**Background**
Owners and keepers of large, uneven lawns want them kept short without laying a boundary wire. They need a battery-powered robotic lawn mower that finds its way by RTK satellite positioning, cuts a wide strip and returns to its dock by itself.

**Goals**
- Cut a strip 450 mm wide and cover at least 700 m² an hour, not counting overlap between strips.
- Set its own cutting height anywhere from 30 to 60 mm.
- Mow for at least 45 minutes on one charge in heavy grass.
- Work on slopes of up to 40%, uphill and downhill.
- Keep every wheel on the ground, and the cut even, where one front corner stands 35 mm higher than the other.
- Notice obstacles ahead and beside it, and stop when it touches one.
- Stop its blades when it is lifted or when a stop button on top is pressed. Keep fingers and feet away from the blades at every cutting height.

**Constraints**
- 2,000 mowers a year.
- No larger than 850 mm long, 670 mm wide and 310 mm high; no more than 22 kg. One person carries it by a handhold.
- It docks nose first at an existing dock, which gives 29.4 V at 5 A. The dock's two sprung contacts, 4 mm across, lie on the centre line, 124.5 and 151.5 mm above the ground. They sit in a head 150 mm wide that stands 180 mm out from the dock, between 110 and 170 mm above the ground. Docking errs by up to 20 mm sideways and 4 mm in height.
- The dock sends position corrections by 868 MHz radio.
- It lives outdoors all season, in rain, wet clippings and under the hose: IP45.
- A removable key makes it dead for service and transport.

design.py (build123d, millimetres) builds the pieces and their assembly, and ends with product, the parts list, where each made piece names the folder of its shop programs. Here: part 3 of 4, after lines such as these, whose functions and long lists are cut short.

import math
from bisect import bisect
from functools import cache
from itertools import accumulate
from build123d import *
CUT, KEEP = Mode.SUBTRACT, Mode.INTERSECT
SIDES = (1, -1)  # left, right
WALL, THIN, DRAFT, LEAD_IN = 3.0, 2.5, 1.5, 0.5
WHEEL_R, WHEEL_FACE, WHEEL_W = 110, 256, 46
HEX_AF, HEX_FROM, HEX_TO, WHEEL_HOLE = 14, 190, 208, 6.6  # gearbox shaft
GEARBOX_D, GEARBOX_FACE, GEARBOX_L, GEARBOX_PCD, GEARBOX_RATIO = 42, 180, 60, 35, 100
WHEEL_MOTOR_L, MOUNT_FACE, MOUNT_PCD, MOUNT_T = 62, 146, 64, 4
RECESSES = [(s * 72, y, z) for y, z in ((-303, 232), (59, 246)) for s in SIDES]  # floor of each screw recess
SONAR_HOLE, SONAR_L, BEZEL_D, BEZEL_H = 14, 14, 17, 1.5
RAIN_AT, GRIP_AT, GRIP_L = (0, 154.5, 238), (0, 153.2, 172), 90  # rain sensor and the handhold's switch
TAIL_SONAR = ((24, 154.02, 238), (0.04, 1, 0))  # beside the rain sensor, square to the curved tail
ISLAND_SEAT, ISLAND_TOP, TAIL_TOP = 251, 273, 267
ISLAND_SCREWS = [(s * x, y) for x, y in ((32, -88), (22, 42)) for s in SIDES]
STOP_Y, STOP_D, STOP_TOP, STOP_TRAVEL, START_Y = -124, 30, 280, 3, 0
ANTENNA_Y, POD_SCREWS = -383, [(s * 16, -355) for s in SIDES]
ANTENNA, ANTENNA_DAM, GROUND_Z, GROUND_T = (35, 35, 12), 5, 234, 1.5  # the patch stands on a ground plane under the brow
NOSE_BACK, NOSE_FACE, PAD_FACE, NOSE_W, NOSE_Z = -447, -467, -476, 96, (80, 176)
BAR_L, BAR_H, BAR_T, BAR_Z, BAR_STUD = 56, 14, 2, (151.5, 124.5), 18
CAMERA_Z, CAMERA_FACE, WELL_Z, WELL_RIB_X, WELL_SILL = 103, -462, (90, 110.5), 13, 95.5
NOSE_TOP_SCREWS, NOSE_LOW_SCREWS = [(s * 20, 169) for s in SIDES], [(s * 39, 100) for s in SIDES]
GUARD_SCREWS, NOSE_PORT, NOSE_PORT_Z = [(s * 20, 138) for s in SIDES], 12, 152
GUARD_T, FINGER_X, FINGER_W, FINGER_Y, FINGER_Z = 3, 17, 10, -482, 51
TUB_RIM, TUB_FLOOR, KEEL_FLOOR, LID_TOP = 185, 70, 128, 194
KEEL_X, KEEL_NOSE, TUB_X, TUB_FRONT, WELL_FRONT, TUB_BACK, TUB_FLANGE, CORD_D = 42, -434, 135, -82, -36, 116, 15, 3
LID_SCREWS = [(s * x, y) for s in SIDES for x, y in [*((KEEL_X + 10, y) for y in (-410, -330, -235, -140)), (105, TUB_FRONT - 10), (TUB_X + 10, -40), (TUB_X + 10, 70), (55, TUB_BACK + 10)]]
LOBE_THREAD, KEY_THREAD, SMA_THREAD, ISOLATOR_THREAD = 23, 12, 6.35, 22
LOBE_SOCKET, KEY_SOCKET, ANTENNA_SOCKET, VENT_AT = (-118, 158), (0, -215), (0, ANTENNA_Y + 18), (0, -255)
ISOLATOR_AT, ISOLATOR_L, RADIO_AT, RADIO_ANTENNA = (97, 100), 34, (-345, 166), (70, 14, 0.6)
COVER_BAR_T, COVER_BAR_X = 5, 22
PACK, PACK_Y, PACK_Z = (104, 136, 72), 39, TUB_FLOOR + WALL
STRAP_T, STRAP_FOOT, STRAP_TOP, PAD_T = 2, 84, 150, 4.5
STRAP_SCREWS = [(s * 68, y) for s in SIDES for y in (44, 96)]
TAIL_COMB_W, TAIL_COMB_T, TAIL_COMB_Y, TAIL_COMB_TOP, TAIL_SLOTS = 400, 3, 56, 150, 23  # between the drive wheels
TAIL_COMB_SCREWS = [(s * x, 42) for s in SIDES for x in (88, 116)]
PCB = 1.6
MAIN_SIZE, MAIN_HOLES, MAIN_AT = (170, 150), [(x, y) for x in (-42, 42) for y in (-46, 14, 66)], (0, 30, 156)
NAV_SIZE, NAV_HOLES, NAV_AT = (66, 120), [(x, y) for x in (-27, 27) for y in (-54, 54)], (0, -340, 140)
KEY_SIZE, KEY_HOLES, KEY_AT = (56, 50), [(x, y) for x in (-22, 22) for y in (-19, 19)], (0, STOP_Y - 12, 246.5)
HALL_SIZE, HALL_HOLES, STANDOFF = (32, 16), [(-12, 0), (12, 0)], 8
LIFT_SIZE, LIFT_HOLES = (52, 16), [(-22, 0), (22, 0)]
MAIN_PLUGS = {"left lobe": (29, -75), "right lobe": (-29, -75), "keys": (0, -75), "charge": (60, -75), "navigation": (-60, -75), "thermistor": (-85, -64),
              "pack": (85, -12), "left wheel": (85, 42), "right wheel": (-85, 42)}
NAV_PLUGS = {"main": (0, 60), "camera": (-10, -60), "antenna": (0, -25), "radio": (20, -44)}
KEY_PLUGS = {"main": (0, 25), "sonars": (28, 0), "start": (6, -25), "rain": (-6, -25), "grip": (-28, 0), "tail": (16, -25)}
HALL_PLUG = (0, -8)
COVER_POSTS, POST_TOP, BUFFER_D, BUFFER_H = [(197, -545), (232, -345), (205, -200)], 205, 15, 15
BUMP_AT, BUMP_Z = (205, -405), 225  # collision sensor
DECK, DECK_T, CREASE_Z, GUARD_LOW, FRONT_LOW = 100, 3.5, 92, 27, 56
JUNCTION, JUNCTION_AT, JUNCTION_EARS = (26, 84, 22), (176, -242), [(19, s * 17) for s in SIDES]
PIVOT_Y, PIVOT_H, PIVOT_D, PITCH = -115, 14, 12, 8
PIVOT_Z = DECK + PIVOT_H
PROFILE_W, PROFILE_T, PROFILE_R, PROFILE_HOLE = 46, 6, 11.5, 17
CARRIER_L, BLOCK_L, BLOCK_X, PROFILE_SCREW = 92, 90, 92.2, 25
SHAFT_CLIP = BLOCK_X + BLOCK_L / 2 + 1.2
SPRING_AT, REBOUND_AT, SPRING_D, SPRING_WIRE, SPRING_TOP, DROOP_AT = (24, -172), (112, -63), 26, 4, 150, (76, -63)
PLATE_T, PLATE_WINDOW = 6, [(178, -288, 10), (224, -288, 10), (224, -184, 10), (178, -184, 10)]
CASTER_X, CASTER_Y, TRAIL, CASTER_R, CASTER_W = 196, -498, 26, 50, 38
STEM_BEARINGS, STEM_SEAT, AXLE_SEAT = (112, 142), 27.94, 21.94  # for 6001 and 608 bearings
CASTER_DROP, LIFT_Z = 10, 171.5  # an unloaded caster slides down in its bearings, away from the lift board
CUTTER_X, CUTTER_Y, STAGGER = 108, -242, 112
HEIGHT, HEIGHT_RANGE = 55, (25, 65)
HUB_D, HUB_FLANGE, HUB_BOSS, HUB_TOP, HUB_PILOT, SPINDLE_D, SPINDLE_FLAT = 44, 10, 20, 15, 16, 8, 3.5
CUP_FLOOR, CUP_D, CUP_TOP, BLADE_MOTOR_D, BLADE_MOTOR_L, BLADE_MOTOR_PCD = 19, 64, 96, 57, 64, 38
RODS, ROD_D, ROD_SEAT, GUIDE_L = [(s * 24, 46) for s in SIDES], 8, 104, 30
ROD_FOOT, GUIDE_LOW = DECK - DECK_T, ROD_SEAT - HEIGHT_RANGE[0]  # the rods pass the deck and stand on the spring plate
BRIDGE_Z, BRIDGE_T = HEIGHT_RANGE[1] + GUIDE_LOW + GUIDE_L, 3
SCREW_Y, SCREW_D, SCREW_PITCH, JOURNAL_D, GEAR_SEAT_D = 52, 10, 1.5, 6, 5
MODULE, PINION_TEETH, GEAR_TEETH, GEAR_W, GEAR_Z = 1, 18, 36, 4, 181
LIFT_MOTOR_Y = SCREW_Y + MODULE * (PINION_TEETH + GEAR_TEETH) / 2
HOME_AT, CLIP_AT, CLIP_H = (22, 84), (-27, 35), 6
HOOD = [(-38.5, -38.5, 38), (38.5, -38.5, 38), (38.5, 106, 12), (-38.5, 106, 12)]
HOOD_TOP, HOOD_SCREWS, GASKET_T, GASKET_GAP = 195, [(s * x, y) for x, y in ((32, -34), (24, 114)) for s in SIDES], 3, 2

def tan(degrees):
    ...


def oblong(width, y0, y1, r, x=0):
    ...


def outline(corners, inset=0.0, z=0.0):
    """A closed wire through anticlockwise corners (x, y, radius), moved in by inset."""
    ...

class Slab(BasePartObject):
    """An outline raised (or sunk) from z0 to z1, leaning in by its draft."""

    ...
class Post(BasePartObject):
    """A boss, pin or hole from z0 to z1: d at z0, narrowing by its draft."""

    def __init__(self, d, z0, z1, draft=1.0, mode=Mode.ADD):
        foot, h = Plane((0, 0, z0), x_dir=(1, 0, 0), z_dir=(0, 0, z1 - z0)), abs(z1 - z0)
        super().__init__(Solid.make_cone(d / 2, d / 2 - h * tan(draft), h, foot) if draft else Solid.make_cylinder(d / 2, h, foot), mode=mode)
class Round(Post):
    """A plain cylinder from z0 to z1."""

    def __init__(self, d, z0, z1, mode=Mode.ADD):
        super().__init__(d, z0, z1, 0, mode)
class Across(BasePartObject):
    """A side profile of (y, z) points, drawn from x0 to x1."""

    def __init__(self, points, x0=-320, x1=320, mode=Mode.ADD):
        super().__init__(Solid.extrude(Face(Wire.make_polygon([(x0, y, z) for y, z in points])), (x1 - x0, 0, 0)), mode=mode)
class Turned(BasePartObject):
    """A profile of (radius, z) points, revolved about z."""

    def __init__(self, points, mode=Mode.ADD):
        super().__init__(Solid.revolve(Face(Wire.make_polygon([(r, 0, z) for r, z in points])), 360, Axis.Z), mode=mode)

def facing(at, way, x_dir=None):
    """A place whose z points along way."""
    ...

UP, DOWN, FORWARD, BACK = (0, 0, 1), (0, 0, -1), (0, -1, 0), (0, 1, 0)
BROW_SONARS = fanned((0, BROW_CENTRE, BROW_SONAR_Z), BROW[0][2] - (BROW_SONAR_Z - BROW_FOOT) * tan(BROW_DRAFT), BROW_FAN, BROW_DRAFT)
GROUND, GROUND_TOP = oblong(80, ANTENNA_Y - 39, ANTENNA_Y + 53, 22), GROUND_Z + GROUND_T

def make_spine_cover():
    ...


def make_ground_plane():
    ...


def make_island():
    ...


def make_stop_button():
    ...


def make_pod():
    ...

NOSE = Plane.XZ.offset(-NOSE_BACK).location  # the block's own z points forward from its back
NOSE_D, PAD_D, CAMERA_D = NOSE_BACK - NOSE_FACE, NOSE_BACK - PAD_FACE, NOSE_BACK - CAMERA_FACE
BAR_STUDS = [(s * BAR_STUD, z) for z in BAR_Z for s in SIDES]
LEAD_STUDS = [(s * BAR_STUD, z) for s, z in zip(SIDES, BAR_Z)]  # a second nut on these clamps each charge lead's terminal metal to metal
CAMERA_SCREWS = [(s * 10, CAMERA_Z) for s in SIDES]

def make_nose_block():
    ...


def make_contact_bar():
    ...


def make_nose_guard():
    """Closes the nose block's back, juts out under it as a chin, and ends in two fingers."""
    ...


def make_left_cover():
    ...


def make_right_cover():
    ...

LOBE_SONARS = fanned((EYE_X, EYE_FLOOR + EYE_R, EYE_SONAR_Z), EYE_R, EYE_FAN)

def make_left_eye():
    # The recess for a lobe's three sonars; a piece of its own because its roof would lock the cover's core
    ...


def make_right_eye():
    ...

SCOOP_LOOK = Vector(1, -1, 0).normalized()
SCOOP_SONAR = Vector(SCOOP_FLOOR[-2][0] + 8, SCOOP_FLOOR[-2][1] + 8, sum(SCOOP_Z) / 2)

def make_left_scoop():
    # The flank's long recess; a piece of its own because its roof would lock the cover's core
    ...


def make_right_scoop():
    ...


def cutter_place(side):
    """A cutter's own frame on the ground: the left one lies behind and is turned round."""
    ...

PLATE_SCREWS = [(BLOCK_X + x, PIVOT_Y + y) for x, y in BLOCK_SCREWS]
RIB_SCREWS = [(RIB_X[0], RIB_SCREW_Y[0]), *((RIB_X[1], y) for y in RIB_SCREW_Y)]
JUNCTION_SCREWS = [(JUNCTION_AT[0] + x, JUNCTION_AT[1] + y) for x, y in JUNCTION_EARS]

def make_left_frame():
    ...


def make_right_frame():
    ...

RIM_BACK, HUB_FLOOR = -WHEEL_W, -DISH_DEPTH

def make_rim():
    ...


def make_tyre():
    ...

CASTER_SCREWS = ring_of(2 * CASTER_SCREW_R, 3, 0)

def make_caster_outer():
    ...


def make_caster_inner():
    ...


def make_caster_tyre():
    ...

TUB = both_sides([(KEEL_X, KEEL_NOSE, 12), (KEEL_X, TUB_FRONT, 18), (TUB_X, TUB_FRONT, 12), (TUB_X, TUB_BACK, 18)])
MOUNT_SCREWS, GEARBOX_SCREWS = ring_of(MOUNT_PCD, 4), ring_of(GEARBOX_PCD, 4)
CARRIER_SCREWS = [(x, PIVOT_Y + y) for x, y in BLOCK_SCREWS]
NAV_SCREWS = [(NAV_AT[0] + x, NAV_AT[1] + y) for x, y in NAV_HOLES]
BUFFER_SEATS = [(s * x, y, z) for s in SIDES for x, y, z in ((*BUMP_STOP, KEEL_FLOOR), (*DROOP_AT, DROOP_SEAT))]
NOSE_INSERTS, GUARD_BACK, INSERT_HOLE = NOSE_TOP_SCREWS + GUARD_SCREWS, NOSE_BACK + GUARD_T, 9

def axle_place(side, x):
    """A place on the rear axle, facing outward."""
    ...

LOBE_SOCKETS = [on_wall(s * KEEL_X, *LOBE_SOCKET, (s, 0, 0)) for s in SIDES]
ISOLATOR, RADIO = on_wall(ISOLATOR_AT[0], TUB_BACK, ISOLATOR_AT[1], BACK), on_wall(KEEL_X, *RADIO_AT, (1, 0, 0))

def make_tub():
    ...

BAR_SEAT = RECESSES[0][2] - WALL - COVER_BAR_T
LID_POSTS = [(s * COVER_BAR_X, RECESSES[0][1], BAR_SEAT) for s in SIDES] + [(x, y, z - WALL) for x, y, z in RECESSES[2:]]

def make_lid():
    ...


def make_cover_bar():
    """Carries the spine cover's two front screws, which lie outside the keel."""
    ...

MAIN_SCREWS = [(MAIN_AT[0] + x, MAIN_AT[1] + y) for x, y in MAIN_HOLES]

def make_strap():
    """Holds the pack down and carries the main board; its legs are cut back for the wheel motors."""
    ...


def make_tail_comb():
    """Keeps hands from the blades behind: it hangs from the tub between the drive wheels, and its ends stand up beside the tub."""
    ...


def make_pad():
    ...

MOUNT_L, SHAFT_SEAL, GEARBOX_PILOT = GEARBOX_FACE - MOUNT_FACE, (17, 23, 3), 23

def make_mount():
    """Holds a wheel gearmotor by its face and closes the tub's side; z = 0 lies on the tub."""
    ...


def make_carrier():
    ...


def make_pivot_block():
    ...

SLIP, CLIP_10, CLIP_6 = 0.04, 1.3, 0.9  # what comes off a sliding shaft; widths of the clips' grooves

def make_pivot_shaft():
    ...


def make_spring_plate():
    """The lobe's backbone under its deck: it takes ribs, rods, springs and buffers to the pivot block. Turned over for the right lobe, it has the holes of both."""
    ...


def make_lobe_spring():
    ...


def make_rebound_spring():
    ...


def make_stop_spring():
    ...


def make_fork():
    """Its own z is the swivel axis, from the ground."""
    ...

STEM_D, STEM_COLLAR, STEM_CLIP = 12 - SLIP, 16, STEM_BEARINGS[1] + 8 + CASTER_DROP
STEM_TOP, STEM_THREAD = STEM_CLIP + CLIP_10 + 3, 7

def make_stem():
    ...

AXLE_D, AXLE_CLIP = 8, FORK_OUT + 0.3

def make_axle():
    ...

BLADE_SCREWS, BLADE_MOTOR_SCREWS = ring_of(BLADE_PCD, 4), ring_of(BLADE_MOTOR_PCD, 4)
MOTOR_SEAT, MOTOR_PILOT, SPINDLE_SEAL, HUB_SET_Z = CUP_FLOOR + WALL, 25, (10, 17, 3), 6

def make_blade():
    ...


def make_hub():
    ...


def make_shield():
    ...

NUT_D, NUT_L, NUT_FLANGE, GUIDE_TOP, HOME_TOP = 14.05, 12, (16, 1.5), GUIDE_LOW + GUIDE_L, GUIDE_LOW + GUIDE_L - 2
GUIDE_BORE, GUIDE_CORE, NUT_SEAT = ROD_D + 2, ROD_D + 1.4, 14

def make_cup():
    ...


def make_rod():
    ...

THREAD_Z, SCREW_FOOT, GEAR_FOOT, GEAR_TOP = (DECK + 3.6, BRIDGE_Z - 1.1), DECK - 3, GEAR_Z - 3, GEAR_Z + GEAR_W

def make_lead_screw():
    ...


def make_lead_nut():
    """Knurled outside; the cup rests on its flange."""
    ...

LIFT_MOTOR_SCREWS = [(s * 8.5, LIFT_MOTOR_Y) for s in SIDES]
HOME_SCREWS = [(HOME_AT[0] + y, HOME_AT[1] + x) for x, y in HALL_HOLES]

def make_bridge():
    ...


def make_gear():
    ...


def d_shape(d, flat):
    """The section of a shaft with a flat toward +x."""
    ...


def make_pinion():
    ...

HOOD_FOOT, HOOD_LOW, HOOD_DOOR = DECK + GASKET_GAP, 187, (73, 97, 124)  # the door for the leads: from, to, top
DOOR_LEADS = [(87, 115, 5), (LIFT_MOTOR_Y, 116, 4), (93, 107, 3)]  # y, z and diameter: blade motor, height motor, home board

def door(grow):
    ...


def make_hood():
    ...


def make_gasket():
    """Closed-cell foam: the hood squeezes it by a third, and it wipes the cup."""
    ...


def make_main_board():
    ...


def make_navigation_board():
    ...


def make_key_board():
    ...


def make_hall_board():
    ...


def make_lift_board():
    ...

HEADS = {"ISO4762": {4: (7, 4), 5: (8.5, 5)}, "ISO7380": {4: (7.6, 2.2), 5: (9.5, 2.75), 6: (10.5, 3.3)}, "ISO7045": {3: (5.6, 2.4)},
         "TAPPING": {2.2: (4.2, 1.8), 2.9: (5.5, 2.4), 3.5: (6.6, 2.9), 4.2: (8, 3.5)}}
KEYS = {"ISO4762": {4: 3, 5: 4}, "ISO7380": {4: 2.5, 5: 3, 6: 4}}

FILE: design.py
@cache
def make_screw(kind, d, length):
    head, high = HEADS[kind][d]
    side, crown = {"ISO4762": (0.9, 0.9), "ISO7380": (0.15, 0.5)}.get(kind, (0.45, 0.6))
    point = (0.1 * d, 0.8 * d) if kind == "TAPPING" else (0.38 * d, 0.12 * d)
    with BuildPart() as p:
        with BuildSketch(Plane.XZ):
            with BuildLine():
                rim = Polyline((crown * head / 2, high), (0, high), (0, -length), (point[0], -length), (d / 2, point[1] - length), (d / 2, 0), (head / 2, 0), (head / 2, side * high))
                RadiusArc(rim @ 1, rim @ 0, -0.45 * head)
            make_face()
        revolve(axis=Axis.Z)
        with BuildSketch(Plane.XY.offset(high)):
            if kind in KEYS:
                RegularPolygon(KEYS[kind][d] / 2, 6, major_radius=False)
            else:
                for angle in (0, 90):
                    Rectangle(0.5 * head, 0.14 * head, rotation=angle)
        extrude(amount=-0.55 * high, mode=CUT)
    return p.part


@cache
def make_set_screw(length):
    with BuildPart() as p:
        Turned([(0, 0), (0, -length), (1.55, -length), (2, 0.48 - length), (2, 0)])
        with BuildSketch():
            RegularPolygon(1, 6, major_radius=False)
        extrude(amount=-2.3, mode=CUT)
    return p.part


@cache
def make_sleeve(bore, outside, length):
    """Washers, spacers, plain bushes, lip seals, standoffs, ring magnets and bearing rings."""
    with BuildPart() as p:
        Round(outside, 0, length)
        Round(bore, 0, length, mode=CUT)
    return p.part


def make_lip_seal(bore, seat, width):
    """Its rubber case is sold 0.3 over the seat's size."""
    return make_sleeve(bore, seat + 0.3, width)


@cache
def make_pin(d, length):
    """Magnets and studs."""
    with BuildPart() as p:
        Round(d, 0, length)
        chamfer(p.edges().filter_by(GeomType.CIRCLE), d / 30)
    return p.part


@cache
def make_insert(d):
    with BuildPart() as p:
        Round(d + 1, 0, -8)
        Round(d, 0, -8, mode=CUT)
    return p.part


@cache
def make_sensor():
    """Sonars and the rain sensor; z = 0 is under the bezel, which rings the face."""
    r, face = SONAR_HOLE / 2 - 0.05, SONAR_HOLE / 2 - 1
    with BuildPart() as p:
        Turned([(0, -SONAR_L), (r - LEAD_IN, -SONAR_L), (r, LEAD_IN - SONAR_L), (r, 0), (BEZEL_D / 2, 0), (BEZEL_D / 2, BEZEL_H - 0.6), (BEZEL_D / 2 - 0.6, BEZEL_H),
                (face + 0.6, BEZEL_H), (face + 0.3, BEZEL_H - 0.6), (face, BEZEL_H), (0, BEZEL_H)])
    return p.part


@cache
def make_flanged_bush(bore, flange, length):
    """z = 0 is under the flange; it is sold a little over its seat's size."""
    r = bore / 2 + 1.03
    with BuildPart() as p:
        Turned([(bore / 2, 1), (bore / 2, 1 - length), (r, 1 - length), (r, 0), (flange / 2, 0), (flange / 2, 1)])
    return p.part


@cache
def make_nut(d, flats, high):
    with BuildPart() as p:
        with BuildSketch():
            RegularPolygon(flats / 2, 6, major_radius=False)
            Circle(d / 2, mode=CUT)
        extrude(amount=high)
    return p.part


@cache
def make_lock_nut():
    """M4 with a nylon ring."""
    with BuildPart() as p:
        add(make_nut(4, 7, 3.2))
        Turned([(2, 3.2), (3.3, 3.2), (2.8, 5), (2, 5)])
    return p.part


@cache
def make_clip(groove, t):
    with BuildPart() as p:
        with BuildSketch():
            Circle(groove)
            Circle(groove / 2, mode=CUT)
            Polygon((0, -0.4 * groove), (groove, -0.45 * groove), (groove, 0.45 * groove), (0, 0.4 * groove), align=None, mode=CUT)
        extrude(amount=t)
    return p.part


@cache
def make_o_ring():
    with BuildPart() as p:
        Torus(26, 1)
    return p.part


@cache
def make_cord():
    path = outline(TUB, -1.5, TUB_RIM - 0.3 * CORD_D)
    with BuildPart() as p:
        with BuildSketch(Plane(path @ 0, z_dir=path % 0)):
            Circle(CORD_D / 2)
        sweep(path=path)
    return p.part


# By thread: pitch, flats of the nut, depth behind the panel, length of the plug, reach of an angled plug's outlet
SOCKETS = {LOBE_THREAD: (1, 27, 10, 52, 0), KEY_THREAD: (1, 15, 10, 26, 26), SMA_THREAD: (0.7, 8, 6, 14, 12)}
NUT_H, PLUG_FROM, PLUG_GRIP = 3, 4, 6


@cache
def make_socket(d):
    """z = 0 is the panel's outside; its flange and O-ring lie behind the panel."""
    _, flats, depth, _, _ = SOCKETS[d]
    with BuildPart() as p:
        Turned([(0, -WALL - depth), (0.4 * d, -WALL - depth), (0.4 * d, -WALL - 3), (flats / 2 + 0.5, -WALL - 3), (flats / 2 + 0.5, -WALL), (d / 2, -WALL),
                (d / 2, PLUG_FROM + PLUG_GRIP), (0, PLUG_FROM + PLUG_GRIP)])
    return p.part


@cache
def make_plug(d):
    _, flats, _, length, outlet = SOCKETS[d]
    r, top = flats / 2, PLUG_FROM + length
    with BuildPart() as p:
        Turned([(d / 2, PLUG_FROM), (r, PLUG_FROM), (r, top - r), (r - 1, top), (0, top), (0, PLUG_FROM + PLUG_GRIP), (d / 2, PLUG_FROM + PLUG_GRIP)])
        if outlet:
            with Locations(facing((0, 0, top - r), FORWARD)):
                Post(1.4 * r, 0, outlet, draft=3)
    return p.part


KEY_LUG, KEY_SHANK = (8, 3, 4), 10


@cache
def make_isolator():
    """z = 0 is the panel's outside; the key turns a quarter between its stops."""
    reach, wide, high = KEY_LUG
    with BuildPart() as p:
        Turned([(0, -WALL - ISOLATOR_L), (15, -WALL - ISOLATOR_L), (16, -WALL), (ISOLATOR_THREAD / 2, -WALL), (ISOLATOR_THREAD / 2, 12), (KEY_SHANK / 2 + 0.05, 12),
                (KEY_SHANK / 2 + 0.05, -10.1), (0, -10.1)])
        with Locations((-wide / 2, -wide / 2, -10.1)):
            Box(reach + wide, reach + wide, high + 0.2, align=Align.MIN, mode=CUT)
    return p.part


@cache
def make_isolator_key():
    with BuildPart() as p:
        Round(KEY_SHANK, -10, 18)
        with Locations((0, 0, -10)):
            Box(*KEY_LUG, align=(Align.MIN, Align.CENTER, Align.MIN))
        Slab(oblong(20, -3, 3, 2.5), 14, 34, draft=2)
    return p.part


@cache
def make_grip_switch():
    """A channel over the handhold's edge, at z = 0, with the switching bead under it."""
    with BuildPart() as p:
        with BuildSketch(Plane.YZ):
            with Locations((0, 1)):
                RectangleRounded(9, 14, 1.5)
            Rectangle(5.2, 10, align=(Align.CENTER, Align.MIN), mode=CUT)
        extrude(amount=GRIP_L / 2, both=True)
    return p.part


@cache
def make_door_grommet():
    """Slit from each hole to its foot; the hood's wall slides down its groove."""
    wall = HOOD[0][0]
    with BuildPart() as p:
        Across(door(0.2), wall - 0.1, wall + 2.7)
        for x in (wall - 1.6, wall + 2.7):
            Across(door(2), x, x + 1.5)
        Across([(60, 90), (110, 90), (110, HOOD_FOOT), (60, HOOD_FOOT)], mode=CUT)
        for y, z, d in DOOR_LEADS:
            with Locations(facing((wall, y, z), (1, 0, 0))):
                Round(d, -5, 5, mode=CUT)
    return p.part


@cache
def make_lead_clip():
    """z = 0 lies on the bridge."""
    with BuildPart() as p:
        Turned([(0, -BRIDGE_T - 2.6), (1.5, -BRIDGE_T - 2.6), (2.35, -BRIDGE_T - 0.4), (2.35, -BRIDGE_T - 0.05), (1.9, -BRIDGE_T - 0.05), (1.9, 0), (0, 0)])
        Across([(-0.8, -BRIDGE_T - 3), (0.8, -BRIDGE_T - 3), (0.8, 0), (-0.8, 0)], mode=CUT)  # the barbed foot is slit
        Round(7, 0, CLIP_H - 2)
        with Locations(facing((0, 0, CLIP_H), BACK)):
            Round(8, -3, 3)
            Round(DOOR_LEADS[0][2], -4, 4, mode=CUT)
    return p.part


NOSE_LEADS = [(2, 1), (-2, 1), (0, -3)]  # where the charge and camera leads pass the nose port


@cache
def make_grommet():
    """Slit from each hole to its rim, so that it goes over finished leads."""
    with BuildPart() as p:
        Turned([(0, 1.5), (8, 1.5), (8, 0), (NOSE_PORT / 2 + 0.4, 0), (NOSE_PORT / 2 + 0.4, -8), (NOSE_PORT / 2 - 0.5, -9), (0, -9)])
        with Locations(*NOSE_LEADS):
            Round(2.5, -9, 1.5, mode=CUT)
    return p.part


@cache
def make_vent():
    with BuildPart() as p:
        add(make_nut(6, 17, 4))
        Turned([(3, -8), (6, -8), (6, 0), (7.5, 4), (7.5, 6), (6, 7), (0, 7), (0, 4), (3, 4)])
    return p.part


@cache
def make_buffer():
    """Rubber, with a tapped M4 hole at z = 0 and an M4 stud on top."""
    with BuildPart() as p:
        Turned([(2, 0), (BUFFER_D / 2, 0), (BUFFER_D / 2, BUFFER_H), (2, BUFFER_H), (2, BUFFER_H + 7), (0, BUFFER_H + 7), (0, 6), (2, 6)])
    return p.part


# The wheel gearmotor's four parts; z = 0 is the gearbox's face
ROTOR_D, OUTPUT_FROM, MOTOR_BACK = 22, -30, -GEARBOX_L - WHEEL_MOTOR_L


@cache
def make_gearbox():
    with BuildPart() as p:
        Turned([(2.55, -GEARBOX_L), (GEARBOX_D / 2, -GEARBOX_L), (GEARBOX_D / 2, -0.5), (GEARBOX_D / 2 - 0.5, 0), (GEARBOX_PILOT / 2 - 0.03, 0), (GEARBOX_PILOT / 2 - 0.03, 1),
                (8.53, 1), (8.53, OUTPUT_FROM + 6.1), (17, OUTPUT_FROM + 6.1), (17, OUTPUT_FROM - 0.1), (2.55, OUTPUT_FROM - 0.1)])
        with Locations(*GEARBOX_SCREWS):
            Round(4, -8, 0, mode=CUT)
    return p.part


@cache
def make_gearbox_output():
    start, end = HEX_FROM - GEARBOX_FACE, HEX_TO - GEARBOX_FACE
    with BuildPart() as p:
        Turned([(0, OUTPUT_FROM + 5), (3, OUTPUT_FROM + 5), (3, OUTPUT_FROM), (16.5, OUTPUT_FROM), (16.5, OUTPUT_FROM + 6), (8.5, OUTPUT_FROM + 6), (8.5, start), (0, start)])
        with BuildSketch(Plane.XY.offset(start)):
            RegularPolygon(HEX_AF / 2, 6, major_radius=False)
        extrude(amount=end - start)
        Round(6, end - 14, end, mode=CUT)
    return p.part


@cache
def make_wheel_motor():
    with BuildPart() as p:
        Turned([(0, MOTOR_BACK), (GEARBOX_D / 2 - 1, MOTOR_BACK), (GEARBOX_D / 2, MOTOR_BACK + 1), (GEARBOX_D / 2, -GEARBOX_L), (2.53, -GEARBOX_L), (2.53, -GEARBOX_L - 6.9),
                (ROTOR_D / 2 + 0.5, -GEARBOX_L - 6.9), (ROTOR_D / 2 + 0.5, MOTOR_BACK + 13.9), (2.53, MOTOR_BACK + 13.9), (2.53, MOTOR_BACK + 7), (0, MOTOR_BACK + 7)])
    return p.part


@cache
def make_wheel_rotor():
    with BuildPart() as p:
        Round(5, MOTOR_BACK + 8, OUTPUT_FROM + 4.5)
        Round(ROTOR_D, MOTOR_BACK + 14, -GEARBOX_L - 7)
    return p.part


MOTOR_TOP = MOTOR_SEAT + BLADE_MOTOR_L


@cache
def make_blade_motor():
    r, pilot = BLADE_MOTOR_D / 2, MOTOR_PILOT / 2
    with BuildPart() as p:
        Turned([(5.03, MOTOR_SEAT - 2), (pilot, MOTOR_SEAT - 2), (pilot, MOTOR_SEAT), (r - 0.5, MOTOR_SEAT), (r, MOTOR_SEAT + 0.5), (r, MOTOR_TOP - 2), (r - 2, MOTOR_TOP), (0, MOTOR_TOP),
                (0, MOTOR_TOP - 5), (5.03, MOTOR_TOP - 5), (5.03, MOTOR_TOP - 13.9), (14.5, MOTOR_TOP - 13.9), (14.5, MOTOR_SEAT + 9.9), (5.03, MOTOR_SEAT + 9.9)])
        with Locations(*BLADE_MOTOR_SCREWS):
            Round(4, MOTOR_SEAT, MOTOR_SEAT + 8, mode=CUT)
    return p.part


@cache
def make_blade_rotor():
    with BuildPart() as p:
        extrude(Plane.XY.offset(0.5) * d_shape(SPINDLE_D - 0.02, SPINDLE_FLAT), amount=HUB_TOP - 0.5)
        Round(SPINDLE_SEAL[0], HUB_TOP, MOTOR_TOP - 6)
        Round(28, MOTOR_SEAT + 10, MOTOR_TOP - 14)
        Round(4, 0, 12, mode=CUT)
    return p.part


LIFT_MOTOR_L = 62  # z = 0 is the gearmotor's face


@cache
def make_lift_motor():
    with BuildPart() as p:
        Turned([(0, -LIFT_MOTOR_L), (12.2, -LIFT_MOTOR_L), (12.2, -21), (12.5, -21), (12.5, 0), (3.5, 0), (3.5, 2.5), (2.02, 2.5), (2.02, -8.1), (0, -8.1)])
        with Locations(*[(x, 0) for x, _ in LIFT_MOTOR_SCREWS]):
            Round(3, -5, 0, mode=CUT)
    return p.part


@cache
def make_lift_output():
    with BuildPart() as p:
        Round(4, -8, GEAR_FOOT - BRIDGE_Z)
        extrude(d_shape(4, 1.5), amount=GEAR_TOP - BRIDGE_Z + 0.5)
    return p.part


@cache
def make_block(width, depth, high, r):
    """The battery pack and the antennas."""
    with BuildPart() as p:
        with BuildSketch():
            RectangleRounded(width, depth, r)
        extrude(amount=high)
    return p.part


@cache
def make_junction():
    with BuildPart() as p:
        add(make_block(*JUNCTION, 3))
        with Locations(*JUNCTION_EARS):
            Slab([(-8, -5, 1), (5, -5, 4), (5, 5, 4), (-8, 5, 1)], 0, WALL, draft=0)
            Round(3.9, 0, WALL, mode=CUT)
    return p.part


@cache
def make_start_key():
    """z = 0 is under its head; M22 x 1."""
    with BuildPart() as p:
        Turned([(0, -16), (11, -16), (11, 0), (13, 0), (13, 1.4), (12.4, 2), (8, 2), (7, 1.5), (0, 1.5)])
    return p.part


@cache
def make_camera():
    """z = 0 is the front of its board."""
    with BuildPart() as p:
        with Locations((0, 0, -2)):
            add(make_block(26, 14, 2, 2))
        Turned([(0, 0), (6, 0), (6, 8), (5.4, 8.6), (4.2, 8.6), (4, 8), (2.2, 8.7), (0, 9)])
        with Locations(*[(x, 0) for x, _ in CAMERA_SCREWS]):
            Round(2.4, -2, 0, mode=CUT)
    return p.part


# ---------------------------------------------------------------- cable ways

def lead(d, *way, finish="black rubber"):
    """A cable from corner to corner, rounded to 3.6 diameters; a body's name holds for the corners after it."""
    corners = []
    for item in way:
        if isinstance(item, str):
            body = item
        else:
            corners.append((body, Vector(item)))
    legs = [b - a for (_, a), (_, b) in zip(corners, corners[1:])]
    wants = [0, *(3.6 * d * tan(u.get_angle(v) / 2) for u, v in zip(legs, legs[1:])), 0]
    fits = [min(1, (leg.length - 1) / (a + b + 1e-6)) for leg, a, b in zip(legs, wants, wants[1:])]
    points = [(*corners[0], legs[0])]
    for k in range(1, len(legs)):
        (body, at), reach = corners[k], wants[k] * min(fits[k - 1], fits[k])
        points += [(body, at - legs[k - 1].normalized() * reach, legs[k - 1]), (body, at + legs[k].normalized() * reach, legs[k])]
    points.append((*corners[-1], legs[-1]))
    return {"d": d, "finish": finish, "through": [[body, [round(v, 1) for v in at], [round(v, 3) for v in run.normalized()]] for body, at, run in points]}


def chained(sonars):
    """The jumpers of a row of sonars on one bus, and where the bus leaves the first of them: a point on its back."""
    back = lambda sonar, more, dz: sonar[0] - sonar[1] * (SONAR_L + more) + Vector(0, 0, dz)
    jumpers = [[back(a, 0, -3), back(a, 12, -3), back(b, 12, 3), back(b, 0, 3)] for a, b in zip(sonars, sonars[1:])]
    return jumpers, [back(sonars[0], 0, 3), back(sonars[0], 24, 3)]

def chassis_leads():
    main = lambda name, z=2: (MAIN_AT[0] + MAIN_PLUGS[name][0], MAIN_AT[1] + MAIN_PLUGS[name][1], MAIN_AT[2] + PCB + z)
    nav = lambda name: (NAV_AT[0] + NAV_PLUGS[name][0], NAV_AT[1] + NAV_PLUGS[name][1], NAV_AT[2] + PCB + 2)
    key = lambda name: (KEY_AT[0] + KEY_PLUGS[name][0], KEY_AT[1] - KEY_PLUGS[name][1], KEY_AT[2] - PCB - 2)
    out = lambda at, dx, dy: (at[0] + dx, at[1] + dy, at[2])
    on = lambda place, *at: tuple((place * Pos(at)).position)
    behind = lambda at, d: (*at, LID_TOP - WALL - SOCKETS[d][2])
    outlet = lambda at, d: (at[0], at[1] - SOCKETS[d][4], LID_TOP + PLUG_FROM + SOCKETS[d][3] - SOCKETS[d][1] / 2)
    pack, key_z, pack_side, terminal = main("pack", 4), key("main")[2], PACK[0] / 2, -WALL - ISOLATOR_L
    key_plug, antenna_plug = outlet(KEY_SOCKET, KEY_THREAD), outlet(ANTENNA_SOCKET, SMA_THREAD)
    jumpers, brow_bus = chained(BROW_SONARS[::-1])
    leads = [
        lead(4, "chassis", (pack_side, -8, 139), (122, -8, 139), out(pack, 37, -3.6), out(pack, 0, -3.6), finish="black plastic"),
        lead(4, "chassis", (pack_side, 24, 139), (90, 24, 139), on(ISOLATOR, 7, 0, terminal - 30), on(ISOLATOR, 7, 0, terminal), finish="red plastic"),
        lead(4, "chassis", on(ISOLATOR, -7, 0, terminal), on(ISOLATOR, -7, 0, terminal - 26), (114, 42, 134), out(pack, 29, 3.6), out(pack, 0, 3.6), finish="red plastic"),
        lead(2.5, "chassis", (-40, PACK_Y - PACK[1] / 2, 139), (-40, -42, 139), (-92, -42, 144), out(main("thermistor"), -22, 0), main("thermistor")),
        lead(4, "chassis", main("navigation"), out(main("navigation"), 0, -16), (-30, -66, 148), (-3, -88, 146), (-3, -200, 146), out(nav("main"), 0, 30), nav("main")),
        # These two lie in loops in the keel, so that the lid lifts 170 with them plugged in.
        lead(4, "chassis", main("keys"), out(main("keys"), 0, -20), (0, -92, 176), (0, -150, 176), (28, -190, 176), (28, -285, 172), (-28, -285, 168), (-28, KEY_SOCKET[1], 160), (*KEY_SOCKET, 160),
             behind(KEY_SOCKET, KEY_THREAD)),
        lead(1.8, "chassis", nav("antenna"), (*ANTENNA_SOCKET, 153), (-28, ANTENNA_SOCKET[1], 155), (-28, -295, 158), (-6, -295, 170), (*ANTENNA_SOCKET, 170), behind(ANTENNA_SOCKET, SMA_THREAD)),
        lead(1.2, "chassis", nav("radio"), (*nav("radio")[:2], RADIO_AT[1]), on(RADIO, -4, 0, -WALL - RADIO_ANTENNA[2] - 6), on(RADIO, -4, 0, -WALL - RADIO_ANTENNA[2])),
        # These two lie in loops on the lid, so that the spine cover lifts off with them plugged in.
        lead(5, "chassis", key_plug, (0, -280, key_plug[2]), (-58, -280, 208), (-58, -150, 208), (-24, -150, 230), (-24, -205, 236), (0, -205, key_z), key("main")),
        lead(3, "chassis", (0, ANTENNA_Y, GROUND_TOP), (0, ANTENNA_Y, 221), (-22, -372, 216), (-22, -322, 212), (-46, -322, 200), (-46, -406, 200), (0, -406, antenna_plug[2]), antenna_plug),
        lead(2.5, "chassis", (0, NOSE_BACK - CAMERA_D + 8, CAMERA_Z + 4), (0, NOSE_BACK - 3, CAMERA_Z + 9), (0, NOSE_BACK - 12, 128), (0, NOSE_BACK - 12, NOSE_PORT_Z - 3), (0, -424, NOSE_PORT_Z - 3),
             out(nav("camera"), 0, -9), nav("camera")),
        lead(2.5, "chassis", key("start"), out(key("start"), 0, 60), (0, START_Y - 20, key_z), (0, START_Y, key_z), (0, START_Y, ISLAND_TOP - 18)),
        lead(2.5, "chassis", key("rain"), out(key("rain"), 0, 180), (0, 110, RAIN_AT[2]), (0, RAIN_AT[1] - SONAR_L, RAIN_AT[2])),
        lead(2.5, "chassis", key("tail"), out(key("tail"), 0, 180), out(TAIL_SONAR[0], 0, -44), out(TAIL_SONAR[0], 0, -SONAR_L)),
        lead(2.5, "chassis", key("grip"), out(key("grip"), -14, 0), (-42, 138, 236), (-42, 138, GRIP_AT[2] - 3), (-42, GRIP_AT[1] - 4.5, GRIP_AT[2] - 3)),
        lead(2.5, "chassis", key("sonars"), out(key("sonars"), 18, 0), (46, -300, 234), (30, -345, 222), *brow_bus[::-1]),
        *(lead(2.5, "chassis", *jumper) for jumper in jumpers),
    ]
    for s, z, colour in ((1, BAR_Z[0], "red plastic"), (-1, BAR_Z[1], "black plastic")):
        plug = out(main("charge", 4), 1.5 * s, 0)
        leads.append(lead(2.5, "chassis", out(plug, 0, 6), out(plug, 0, -14 - 2 * s), (30, -68, 146 + 2 * s), (3, -88, 146 + 2 * s), (3, -200, 146 + 2 * s), (14, -262, 160 + 2 * s), (14, -395, 160 + 2 * s),
                          (2 * s, -422, NOSE_PORT_Z + 1), (2 * s, NOSE_BACK - 17, NOSE_PORT_Z + 1), (s * 8, NOSE_BACK - 21, (z + NOSE_PORT_Z) / 2), (s * (BAR_STUD - 4), NOSE_BACK - 23, z), finish=colour))
    for s, side, socket in zip(SIDES, ("left", "right"), LOBE_SOCKETS):
        wheel, lobe, (_, _, depth, length, _) = main(f"{side} wheel", 4), main(f"{side} lobe", 4), SOCKETS[LOBE_THREAD]
        leads += [
            lead(5, "chassis", (s * 64, 0, WHEEL_R + GEARBOX_D / 2), (s * 64, 0, 148), (s * 124, 10, 148), out(wheel, s * 36, 0), wheel),
            lead(6, "chassis", lobe, out(lobe, 0, -16), (s * 7, -86, 160), on(socket, 0, 0, -WALL - depth - 22), on(socket, 0, 0, -WALL - depth)),
            lead(7, "chassis", on(socket, 0, 0, PLUG_FROM + length), on(socket, 0, 0, PLUG_FROM + length + 38), f"{side} lobe", (s * 156, -156, 118), (s * JUNCTION_AT[0], -178, 113),
                 (s * JUNCTION_AT[0], JUNCTION_AT[1] + JUNCTION[1] / 2, 113)),
        ]
    return leads


def lobe_leads(s, side):
    lobe, top = f"{side} lobe", DECK + JUNCTION[2]
    at = lambda *points: [(cutter_place(s) * Pos(p)).position for p in points]
    own = lambda *points: [(s * x, y, z) for x, y, z in points]
    box, plug, clip_z = CUTTER_X + JUNCTION[0] / 2 - JUNCTION_AT[0], BRIDGE_Z + STANDOFF + PCB + 2, BRIDGE_Z + BRIDGE_T + CLIP_H
    bump, lift = (BUMP_AT[0], BUMP_AT[1] - HALL_PLUG[1], BUMP_Z + STANDOFF + PCB + 2), (CASTER_X, CASTER_Y - HALL_PLUG[1], LIFT_Z + PCB + 2)
    scoop = lambda more, dz: SCOOP_SONAR - SCOOP_LOOK * (SONAR_L + more) + Vector(0, 0, dz)
    (blade, height, home), (jumpers, eye_bus) = (way[:2] for way in DOOR_LEADS), chained(LOBE_SONARS)
    return [
        # Half a turn of a helix over the motor, free up to the clip on the bridge, takes the height's 40 mm.
        lead(5, f"{side} carriage", *at((18, 12, HEIGHT + MOTOR_TOP), (18, 12, HEIGHT + MOTOR_TOP + 19)), lobe,
             *at((22, -25, 165), (-24, -25, 174), (CLIP_AT[0], 12, clip_z), (CLIP_AT[0], blade[0], clip_z), (-19, *blade), (box, *blade))),
        lead(4, lobe, *at((-12.2, *height), (box, *height))),
        lead(3, lobe, *at((HOME_AT[0] + HALL_PLUG[1], HOME_AT[1], plug), (2, 86, 189), (-22, 96, 189), (-22, *home), (box, *home))),
        lead(3, lobe, *own(bump, (bump[0], -365, bump[2]), (184, -278, 160), (184, -278, top))),
        lead(3, lobe, *own(lift, (lift[0], -470, lift[2]), (174, -440, 168), (172, -278, 146), (172, -278, top))),
        *(lead(2.5, lobe, *own(*jumper)) for jumper in jumpers),
        lead(2.5, lobe, *own(*eye_bus, (164, -500, 190), (176, -420, 190), (204, -290, 180), scoop(22, 3), scoop(0, 3))),
        # The cover's one lead lies in a loop and plugs into the junction, so that the cover lifts clear before it is unplugged.
        lead(2.5, lobe, *own(scoop(0, -3), scoop(34, -3), (180, -232, 212), (180, -335, 212), (180, -335, 150), (180, -250, 150), (180, -250, top))),
    ]


if __name__ == "__main__":
    up = lambda x, y, z: Pos(x, y, z)
    down = lambda x, y, z: facing((x, y, z), DOWN)
    nose = lambda places, z: [NOSE * Pos(x, y, z) for x, y in places]
    axles = lambda x, places=((0, 0),): [axle_place(s, x) * Pos(u, v) for s in SIDES for u, v in places]
    lobes = lambda places, z, stand=up: [stand(s * x, y, z) for s in SIDES for x, y in places]
    cutters = lambda z, places=((0, 0),), stand=up: [cutter_place(s) * stand(u, v, z) for s in SIDES for u, v in places]
    casters = lambda *places: [facing((s * (CASTER_X + x), CASTER_Y + TRAIL, CASTER_R), (s * way, 0, 0), (0, 1, 0)) for s in SIDES for x, way in places]
    pivots = lambda *places: [facing((s * x, PIVOT_Y, PIVOT_Z), (s * way, 0, 0)) for s in SIDES for x, way in places]
    stems = [(CASTER_X, CASTER_Y)]
    key_place, stop_z, home_z = down(*KEY_AT), ISLAND_SEAT + STOP_TRAVEL, BRIDGE_Z + STANDOFF
    hall_places = [at * Rot(0, 0, 180) for at in lobes([BUMP_AT], BUMP_Z + STANDOFF)] + [at * Rot(0, 0, -90) for at in cutters(home_z, [HOME_AT])]
    lift_places = [at * Rot(0, 0, 180) for at in lobes(stems, LIFT_Z)]
    sonars = [facing(*sonar) for sonar in BROW_SONARS] + [facing((s * at.X, at.Y, at.Z), (s * way.X, way.Y, 0)) for s in SIDES for at, way in [*LOBE_SONARS, (SCOOP_SONAR, SCOOP_LOOK)]] + [facing(*TAIL_SONAR)]
    key_socket, antenna_socket = up(*KEY_SOCKET, LID_TOP), up(*ANTENNA_SOCKET, LID_TOP)
    socket_nut = lambda d: make_nut(d, SOCKETS[d][1], NUT_H)

    # Tyres, seals, foam and bushes are drawn as sold or moulded, so they reach into what squeezes them
    assembly = Compound(children=[
        Pos() * make_tub(),  # Tub-1
        *[down(x, y, KEEL_FLOOR) * make_insert(5) for x, y in CARRIER_SCREWS],  # Carrier insert
        *[down(*at) * make_insert(4) for at in BUFFER_SEATS],  # Stop insert
        *[up(x, y, STRAP_FOOT) * make_insert(4) for x, y in STRAP_SCREWS],  # Strap insert
        *[down(x, y, TUB_FLOOR) * make_insert(4) for x, y in TAIL_COMB_SCREWS],  # Comb insert
        *[at * make_insert(4) for at in axles(MOUNT_FACE, MOUNT_SCREWS)],  # Mount insert
        *[at * make_insert(4) for at in nose(NOSE_INSERTS, -GUARD_T)],  # Nose insert
        down(0, PIVOT_Y, KEEL_FLOOR) * make_carrier(),  # Pivot carrier-1
        *[down(x, y, KEEL_FLOOR - PROFILE_T) * make_screw("ISO4762", 5, 12) for x, y in CARRIER_SCREWS],  # Carrier screw
        facing((0, PIVOT_Y, PIVOT_Z), (1, 0, 0)) * make_pivot_shaft(),  # Pivot shaft-1
        down(0, PIVOT_Y, PIVOT_Z - (PIVOT_D - SLIP) / 2 - 6) * make_set_screw(6),  # Shaft set screw-1
        *[at * make_clip(10, 1.2) for at in pivots((SHAFT_CLIP + 0.05, 1))],  # Pivot clip
        *[up(x, y, z - BUFFER_H) * make_buffer() for x, y, z in BUFFER_SEATS],  # Stop buffer
        *[at * make_lobe_spring() for at in lobes([SPRING_AT], DECK)],  # Lobe spring
        *[at * make_rebound_spring() for at in lobes([REBOUND_AT], DECK)],  # Rebound spring
        *[at * make_mount() for at in axles(MOUNT_FACE)],  # Motor mount
        *[at * make_o_ring() for at in axles(MOUNT_FACE + 0.75)],  # Mount O-ring
        *[at * make_lip_seal(*SHAFT_SEAL) for at in axles(GEARBOX_FACE + 1)],  # Axle seal
        *[at * make_screw("ISO4762", 4, 10) for at in axles(MOUNT_FACE + MOUNT_T, MOUNT_SCREWS)],  # Mount screw
        *[at * make_gearbox() for at in axles(GEARBOX_FACE)],  # Gearbox
        *[at * make_gearbox_output() for at in axles(GEARBOX_FACE)],  # Gearbox output
        *[at * make_wheel_motor() for at in axles(GEARBOX_FACE)],  # Wheel motor
        *[at * make_wheel_rotor() for at in axles(GEARBOX_FACE)],  # Wheel rotor
        *[at * make_sleeve(4.1, 7.2, 1) for at in axles(GEARBOX_FACE + MOUNT_T, GEARBOX_SCREWS)],  # Sealing washer
        *[at * make_screw("ISO7380", 4, 10) for at in axles(GEARBOX_FACE + MOUNT_T + 1, GEARBOX_SCREWS)],  # Gearbox screw
        *[at * make_rim() for at in axles(WHEEL_FACE)],  # Rim
        *[at * make_tyre() for at in axles(WHEEL_FACE)],  # Tyre
        *[at * make_sleeve(6.4, 12, 1.6) for at in axles(WHEEL_FACE + HUB_FLOOR)],  # Wheel washer
        *[at * make_screw("ISO7380", 6, 16) for at in axles(WHEEL_FACE + HUB_FLOOR + 1.6)],  # Wheel screw
        Pos() * make_nose_guard(),  # Nose guard-1
        *[at * make_screw("ISO7380", 4, 10) for at in nose(GUARD_SCREWS, 0)],  # Guard screw
        NOSE * Pos(0, NOSE_PORT_Z) * make_grommet(),  # Nose grommet-1
        NOSE * make_nose_block(),  # Nose block-1
        *[at * make_screw("ISO7380", 4, 25) for at in nose(NOSE_TOP_SCREWS + NOSE_LOW_SCREWS, NOSE_D - 3)],  # Nose screw
        *[at * Rot(180, 0, 0) * make_lock_nut() for at in nose(NOSE_LOW_SCREWS, -GUARD_T)],  # Nose nut
        *[at * make_contact_bar() for at in nose([(0, z) for z in BAR_Z], PAD_D)],  # Contact bar
        *[at * Rot(180, 0, 0) * make_pin(4, 12) for at in nose(BAR_STUDS, PAD_D + BAR_T)],  # Contact stud
        *[at * make_nut(4, 7, 3.2) for at in nose(BAR_STUDS, PAD_D - THIN - 3.2) + nose(LEAD_STUDS, PAD_D - THIN - 2 * 3.2)],  # Contact nut
        NOSE * Pos(0, CAMERA_Z, CAMERA_D - 6) * make_camera(),  # Camera-1
        *[at * Rot(180, 0, 0) * make_screw("TAPPING", 2.2, 6.5) for at in nose(CAMERA_SCREWS, CAMERA_D - 8)],  # Camera screw
        ISOLATOR * make_isolator(),  # Isolator-1
        ISOLATOR * make_isolator_key(),  # Isolator key-1
        ISOLATOR * make_nut(ISOLATOR_THREAD, 25, NUT_H),  # Isolator nut-1
        *[at * make_socket(LOBE_THREAD) for at in LOBE_SOCKETS],  # Lobe socket
        *[at * socket_nut(LOBE_THREAD) for at in LOBE_SOCKETS],  # Lobe socket nut
        *[at * make_plug(LOBE_THREAD) for at in LOBE_SOCKETS],  # Lobe plug
        RADIO * Pos(0, 0, -WALL - RADIO_ANTENNA[2]) * make_block(*RADIO_ANTENNA, 1),  # Radio antenna-1
        up(0, PACK_Y, PACK_Z) * make_block(*PACK, 5),  # Battery-1
        up(0, PACK_Y, (PACK_Z + PACK[2] + STRAP_TOP - STRAP_T - PAD_T) / 2) * make_pad(),  # Battery pad-1
        Pos() * make_strap(),  # Battery strap-1
        *[up(x, y, STRAP_FOOT + STRAP_T) * make_screw("ISO4762", 4, 8) for x, y in STRAP_SCREWS],  # Strap screw
        Pos() * make_tail_comb(),  # Tail comb-1
        *[down(x, y, TUB_FLOOR - TAIL_COMB_T) * make_screw("ISO7380", 4, 10) for x, y in TAIL_COMB_SCREWS],  # Comb screw
        *[up(x, y, MAIN_AT[2] - STANDOFF) * make_sleeve(3, 4.2, STANDOFF) for x, y in MAIN_SCREWS],  # Main standoff
        up(*MAIN_AT) * make_main_board(),  # Main board-1
        *[up(x, y, MAIN_AT[2] + PCB) * make_screw("ISO7045", 3, 6) for x, y in MAIN_SCREWS],  # Main board screw
        up(*NAV_AT) * make_navigation_board(),  # Navigation board-1
        *[up(x, y, NAV_AT[2] + PCB) * make_screw("TAPPING", 2.9, 8) for x, y in NAV_SCREWS],  # Navigation board screw
        *[at * make_hall_board() for at in hall_places],  # Hall board
        *[at * Pos(x, y, PCB) * make_screw("TAPPING", 2.9, 8) for at in hall_places[:2] for x, y in HALL_HOLES],  # Hall board screw
        *[at * make_lift_board() for at in lift_places],  # Lift board
        *[at * Pos(x, y, PCB) * make_screw("TAPPING", 2.9, 8) for at in lift_places for x, y in LIFT_HOLES],  # Lift board screw
        Pos() * make_cord(),  # Lid seal-1
        Pos() * make_lid(),  # Lid-1
        *[up(x, y, TUB_RIM + WALL) * make_screw("TAPPING", 4.2, 19) for x, y in LID_SCREWS],  # Lid screw
        *[up(*at) * make_insert(5) for at in LID_POSTS],  # Lid insert
        key_socket * make_socket(KEY_THREAD),  # Key socket-1
        key_socket * socket_nut(KEY_THREAD),  # Key socket nut-1
        key_socket * make_plug(KEY_THREAD),  # Key plug-1
        antenna_socket * make_socket(SMA_THREAD),  # Antenna socket-1
        antenna_socket * socket_nut(SMA_THREAD),  # Antenna socket nut-1
        antenna_socket * make_plug(SMA_THREAD),  # Antenna plug-1
        up(*VENT_AT, LID_TOP) * make_vent(),  # Vent-1
        up(0, RECESSES[0][1], BAR_SEAT) * make_cover_bar(),  # Cover bar-1
        *[up(x, y, z + COVER_BAR_T) * make_screw("ISO7380", 5, 12) for x, y, z in LID_POSTS[:2]],  # Bar screw
        Pos() * make_spine_cover(),  # Spine cover-1
        *[up(*at) * make_screw("ISO7380", 5, 8) for at in RECESSES],  # Cover screw
        Pos() * make_island(),  # Island-1
        *[down(x, y, ISLAND_SEAT - WALL) * make_screw("TAPPING", 3.5, 13) for x, y in ISLAND_SCREWS],  # Island screw
        up(0, STOP_Y, stop_z) * make_stop_button(),  # Stop button-1
        up(0, STOP_Y, stop_z + 1) * make_pin(6, 3),  # Stop magnet-1
        up(0, STOP_Y, ISLAND_SEAT) * make_stop_spring(),  # Stop spring-1
        up(0, START_Y, ISLAND_TOP - 2) * make_start_key(),  # Start key-1
        up(0, START_Y, ISLAND_TOP - THIN - 5) * make_nut(22, 25, 3),  # Start key nut-1
        key_place * make_key_board(),  # Key board-1
        *[key_place * Pos(x, y, PCB) * make_screw("TAPPING", 2.9, 8) for x, y in KEY_HOLES],  # Key board screw
        Pos() * make_pod(),  # Antenna pod-1
        up(0, 0, GROUND_Z) * make_ground_plane(),  # Ground plane-1
        *[down(x, y, GROUND_Z) * make_screw("TAPPING", 2.9, 16) for x, y in POD_SCREWS],  # Pod screw
        up(0, ANTENNA_Y, GROUND_TOP) * make_block(*ANTENNA, 4),  # Antenna-1
        up(*GRIP_AT) * make_grip_switch(),  # Grip switch-1
        facing(RAIN_AT, BACK) * make_sensor(),  # Rain sensor-1
        *[at * make_sensor() for at in sonars],  # Sonar
        Pos() * make_left_frame(),  # Left frame-1
        Pos() * make_right_frame(),  # Right frame-1
        *[at * make_pivot_block() for at in lobes([(BLOCK_X, PIVOT_Y)], DECK)],  # Pivot block
        *[at * make_flanged_bush(12, 20, 12) for at in pivots((BLOCK_X - BLOCK_L / 2, -1), (BLOCK_X + BLOCK_L / 2, 1))],  # Pivot bush
        up(0, 0, DECK - DECK_T - PLATE_T) * make_spring_plate(),  # Spring plate-1
        up(0, 0, DECK - DECK_T) * Rot(0, 180, 0) * make_spring_plate(),  # Spring plate-2
        *[at * make_screw("ISO7380", 5, 25) for at in lobes(PLATE_SCREWS, ROD_FOOT - PLATE_T, down)],  # Block screw
        *[at * make_screw("TAPPING", 4.2, 19) for at in lobes(RIB_SCREWS, ROD_FOOT - PLATE_T, down)],  # Plate screw
        *[at * make_sleeve(3.2, 10, 3) for at in lobes(stems, STEM_TOP)],  # Lift magnet
        *[at * make_screw("ISO7045", 3, 8) for at in lobes(stems, STEM_TOP + 3)],  # Magnet screw
        *[at * Rot(0, 0, 90 - 90 * s) * make_junction() for s, at in zip(SIDES, lobes([JUNCTION_AT], DECK))],  # Junction
        *[at * make_screw("TAPPING", 3.5, 13) for at in lobes(JUNCTION_SCREWS, DECK + WALL)],  # Junction screw
        Pos() * make_left_cover(),  # Left cover-1
        Pos() * make_right_cover(),  # Right cover-1
        Pos() * make_left_eye(),  # Left eye-1
        Pos() * make_right_eye(),  # Right eye-1
        Pos() * make_left_scoop(),  # Left scoop-1
        Pos() * make_right_scoop(),  # Right scoop-1
        *[at * make_insert(4) for at in lobes(COVER_POSTS, POST_TOP + BUFFER_H, down)],  # Cover insert
        *[at * make_buffer() for at in lobes(COVER_POSTS, POST_TOP)],  # Cover buffer
        *[at * make_screw("ISO7380", 4, 8) for at in lobes(COVER_POSTS, POST_TOP - WALL, down)],  # Post screw
        *[at * make_pin(6, 3) for at in lobes([BUMP_AT], BUMP_Z + 15)],  # Bump magnet
        *[at * make_sleeve(17.1, 28, 8) for s in SIDES for z in STEM_BEARINGS for at in [up(s * CASTER_X, CASTER_Y, z)]],  # Stem bearing outer
        *[at * make_sleeve(12, 17.1, 8) for s in SIDES for z in STEM_BEARINGS for at in [up(s * CASTER_X, CASTER_Y, z)]],  # Stem bearing inner
        *[at * make_sleeve(12.2, 15, STEM_BEARINGS[1] - STEM_BEARINGS[0] - 8) for at in lobes(stems, STEM_BEARINGS[0] + 8)],  # Stem spacer
        *[at * make_stem() for at in lobes(stems, 0)],  # Caster stem
        *[at * make_fork() for at in lobes(stems, 0)],  # Caster fork
        *[at * Rot(0, 0, -90) * make_clip(10, 1.2) for at in lobes(stems, STEM_CLIP + 0.05)],  # Stem clip
        *[at * make_axle() for at in casters((0, 1))],  # Caster axle
        *[at * make_clip(6, 0.7) for at in casters((AXLE_CLIP + 0.1, 1), (-AXLE_CLIP - 0.1, -1))],  # Axle clip
        *[at * make_sleeve(8.2, 12, 3) for at in casters((CASTER_W / 2, 1), (-CASTER_W / 2, -1))],  # Caster spacer
        *[at * make_sleeve(12.5, 22, 7) for at in casters((CASTER_W / 2 - 7, 1), (7 - CASTER_W / 2, -1))],  # Caster bearing outer
        *[at * make_sleeve(8, 12.5, 7) for at in casters((CASTER_W / 2 - 7, 1), (7 - CASTER_W / 2, -1))],  # Caster bearing inner
        *[at * make_caster_outer() for at in casters((0, 1))],  # Caster outer half
        *[at * Rot(180, 0, 0) * make_caster_inner() for at in casters((0, 1))],  # Caster inner half
        *[at * make_caster_tyre() for at in casters((0, 1))],  # Caster tyre
        *[at * Pos(x, y) * make_screw("TAPPING", 2.9, 25) for at in casters((CASTER_W / 2 - 3, 1)) for x, y in CASTER_SCREWS],  # Caster screw
        *[at * make_gasket() for at in cutters(DECK)],  # Wiper gasket
        *[at * make_rod() for at in cutters(0, RODS)],  # Guide rod
        *[at * make_screw("ISO7380", 4, 12) for at in cutters(ROD_FOOT - PLATE_T, RODS, down)],  # Rod screw
        *[at * make_flanged_bush(6, 12, 6) for at in cutters(DECK + 2.5, [(0, SCREW_Y)])],  # Lower screw bush
        *[at * make_lead_screw() for at in cutters(0, [(0, SCREW_Y)])],  # Lead screw
        *[at * make_bridge() for at in cutters(BRIDGE_Z)],  # Bridge
        *[at * make_flanged_bush(6, 12, 4) for at in cutters(BRIDGE_Z, [(0, SCREW_Y)], down)],  # Upper screw bush
        *[at * make_screw("ISO7380", 4, 10) for at in cutters(BRIDGE_Z + BRIDGE_T, RODS)],  # Bridge screw
        *[at * make_sleeve(3, 4.2, STANDOFF) for at in cutters(BRIDGE_Z, HOME_SCREWS)],  # Home standoff
        *[at * make_screw("ISO7045", 3, 6) for at in cutters(home_z + PCB, HOME_SCREWS)],  # Home board screw
        *[at * make_lift_motor() for at in cutters(BRIDGE_Z, [(0, LIFT_MOTOR_Y)])],  # Height motor
        *[at * make_lift_output() for at in cutters(BRIDGE_Z, [(0, LIFT_MOTOR_Y)])],  # Height motor shaft
        *[at * make_screw("ISO7045", 3, 6) for at in cutters(BRIDGE_Z + BRIDGE_T, LIFT_MOTOR_SCREWS)],  # Height motor screw
        *[at * make_pinion() for at in cutters(GEAR_Z, [(0, LIFT_MOTOR_Y)])],  # Pinion
        *[at * make_gear() for at in cutters(GEAR_Z, [(0, SCREW_Y)])],  # Gear
        *[at * make_lead_clip() for at in cutters(BRIDGE_Z + BRIDGE_T, [CLIP_AT])],  # Lead clip
        *[at * make_hood() for at in cutters(0)],  # Hood
        *[at * make_door_grommet() for at in cutters(0)],  # Door grommet
        *[at * make_screw("TAPPING", 3.5, 13) for at in cutters(HOOD_FOOT + WALL, HOOD_SCREWS)],  # Hood screw
        *[at * make_cup() for at in cutters(HEIGHT)],  # Motor cup
        *[at * Pos(0, 0, z) * make_sleeve(ROD_D, GUIDE_BORE + 0.06, 8) for at in cutters(HEIGHT, RODS) for z in (GUIDE_LOW, GUIDE_TOP - 8)],  # Guide bush
        *[at * make_lead_nut() for at in cutters(HEIGHT + GUIDE_LOW, [(0, SCREW_Y)])],  # Lead nut
        *[at * make_pin(6, 3) for at in cutters(HEIGHT + HOME_TOP - 3, [HOME_AT])],  # Home magnet
        *[at * make_blade_motor() for at in cutters(HEIGHT)],  # Blade motor
        *[at * make_blade_rotor() for at in cutters(HEIGHT)],  # Blade rotor
        *[at * make_shield() for at in cutters(HEIGHT)],  # Shield
        *[at * make_lip_seal(*SPINDLE_SEAL) for at in cutters(HEIGHT + CUP_FLOOR - WALL)],  # Spindle seal
        *[at * make_screw("ISO7380", 4, 12) for at in cutters(HEIGHT + CUP_FLOOR - WALL, BLADE_MOTOR_SCREWS, down)],  # Blade motor screw
        *[at * make_hub() for at in cutters(HEIGHT)],  # Blade hub
        *[at * facing((SPINDLE_FLAT + 16, 0, HUB_SET_Z), (1, 0, 0)) * make_set_screw(16) for at in cutters(HEIGHT)],  # Hub set screw
        *[at * make_sleeve(4.3, 12, 1) for at in cutters(HEIGHT - 1)],  # Hub washer
        *[at * make_screw("ISO7380", 4, 10) for at in cutters(HEIGHT - 1, stand=down)],  # Hub screw
        *[at * make_blade() for at in cutters(HEIGHT)],  # Blade
        *[at * make_screw("ISO7380", 5, 10) for at in cutters(HEIGHT, BLADE_SCREWS, down)],  # Blade screw
    ])

    SKIN, BLACK, STEEL = "#1d1d21 plastic", "#141416 plastic", "stainless steel"
    made = lambda folder, material, finish, **more: {"folder": folder, "material": material, "finish": finish, **more}
    unit = lambda name, finish, grams, **more: {"bought": name, "finish": finish, "grams": grams, **more}
    thread = lambda male, d, pitch, start, end: {"male": male, "d": d, "pitch": pitch, "from": list(start), "to": list(end)}
    tapped = lambda d, pitch, places, z0, z1: [thread(False, d, pitch, (x, y, z0), (x, y, z1)) for x, y in places]
    WHEEL_UNIT = "planetary gearbox 42 mm 100:1 15 N m with brushless motor 24 V 60 W and Hall sensors"
    BLADE_UNIT = "brushless motor 57 mm 24 V 100 W 3000 rpm with Hall sensors and thermistor"
    HEIGHT_UNIT = "gear motor 25 mm 24 V 3 W 120 rpm with encoder"
    STEM_BEARING, CASTER_BEARING = "ball bearing 6001-2RS", "ball bearing 608-2RS"
    START_UNIT, ISOLATOR_UNIT = "piezo key 22 mm 24 V IP68 with nut", "battery isolator switch 48 V 50 A IP67 with nut; its key comes out when it is off"

    def connector(name, d, socket, plug, grams):
        """A sealed panel socket with its nut, and its plug."""
        pitch, end = SOCKETS[d][0], PLUG_FROM + PLUG_GRIP
        return {f"{name} socket": unit(socket, "steel", grams[0], threads=[thread(True, d, pitch, (0, 0, -WALL), (0, 0, end))]),
                f"{name} socket nut": unit(socket, "steel", grams[1], threads=tapped(d, pitch, [(0, 0)], 0, NUT_H)),
                f"{name} plug": unit(plug, "#2c2c30 plastic", grams[2], threads=tapped(d, pitch, [(0, 0)], PLUG_FROM, end))}

    buffer = unit("rubber buffer 15 x 15 M4, stud and tapped hole", "black rubber", 7, material="rubber NR",
                  threads=[thread(True, 4, 0.7, (0, 0, BUFFER_H), (0, 0, BUFFER_H + 7)), thread(False, 4, 0.7, (0, 0, 0), (0, 0, 6))])
    bush = lambda name, grams: unit(f"polymer plain bearing {name}", "#d8d0a8 plastic", grams, material="acetal (POM)")
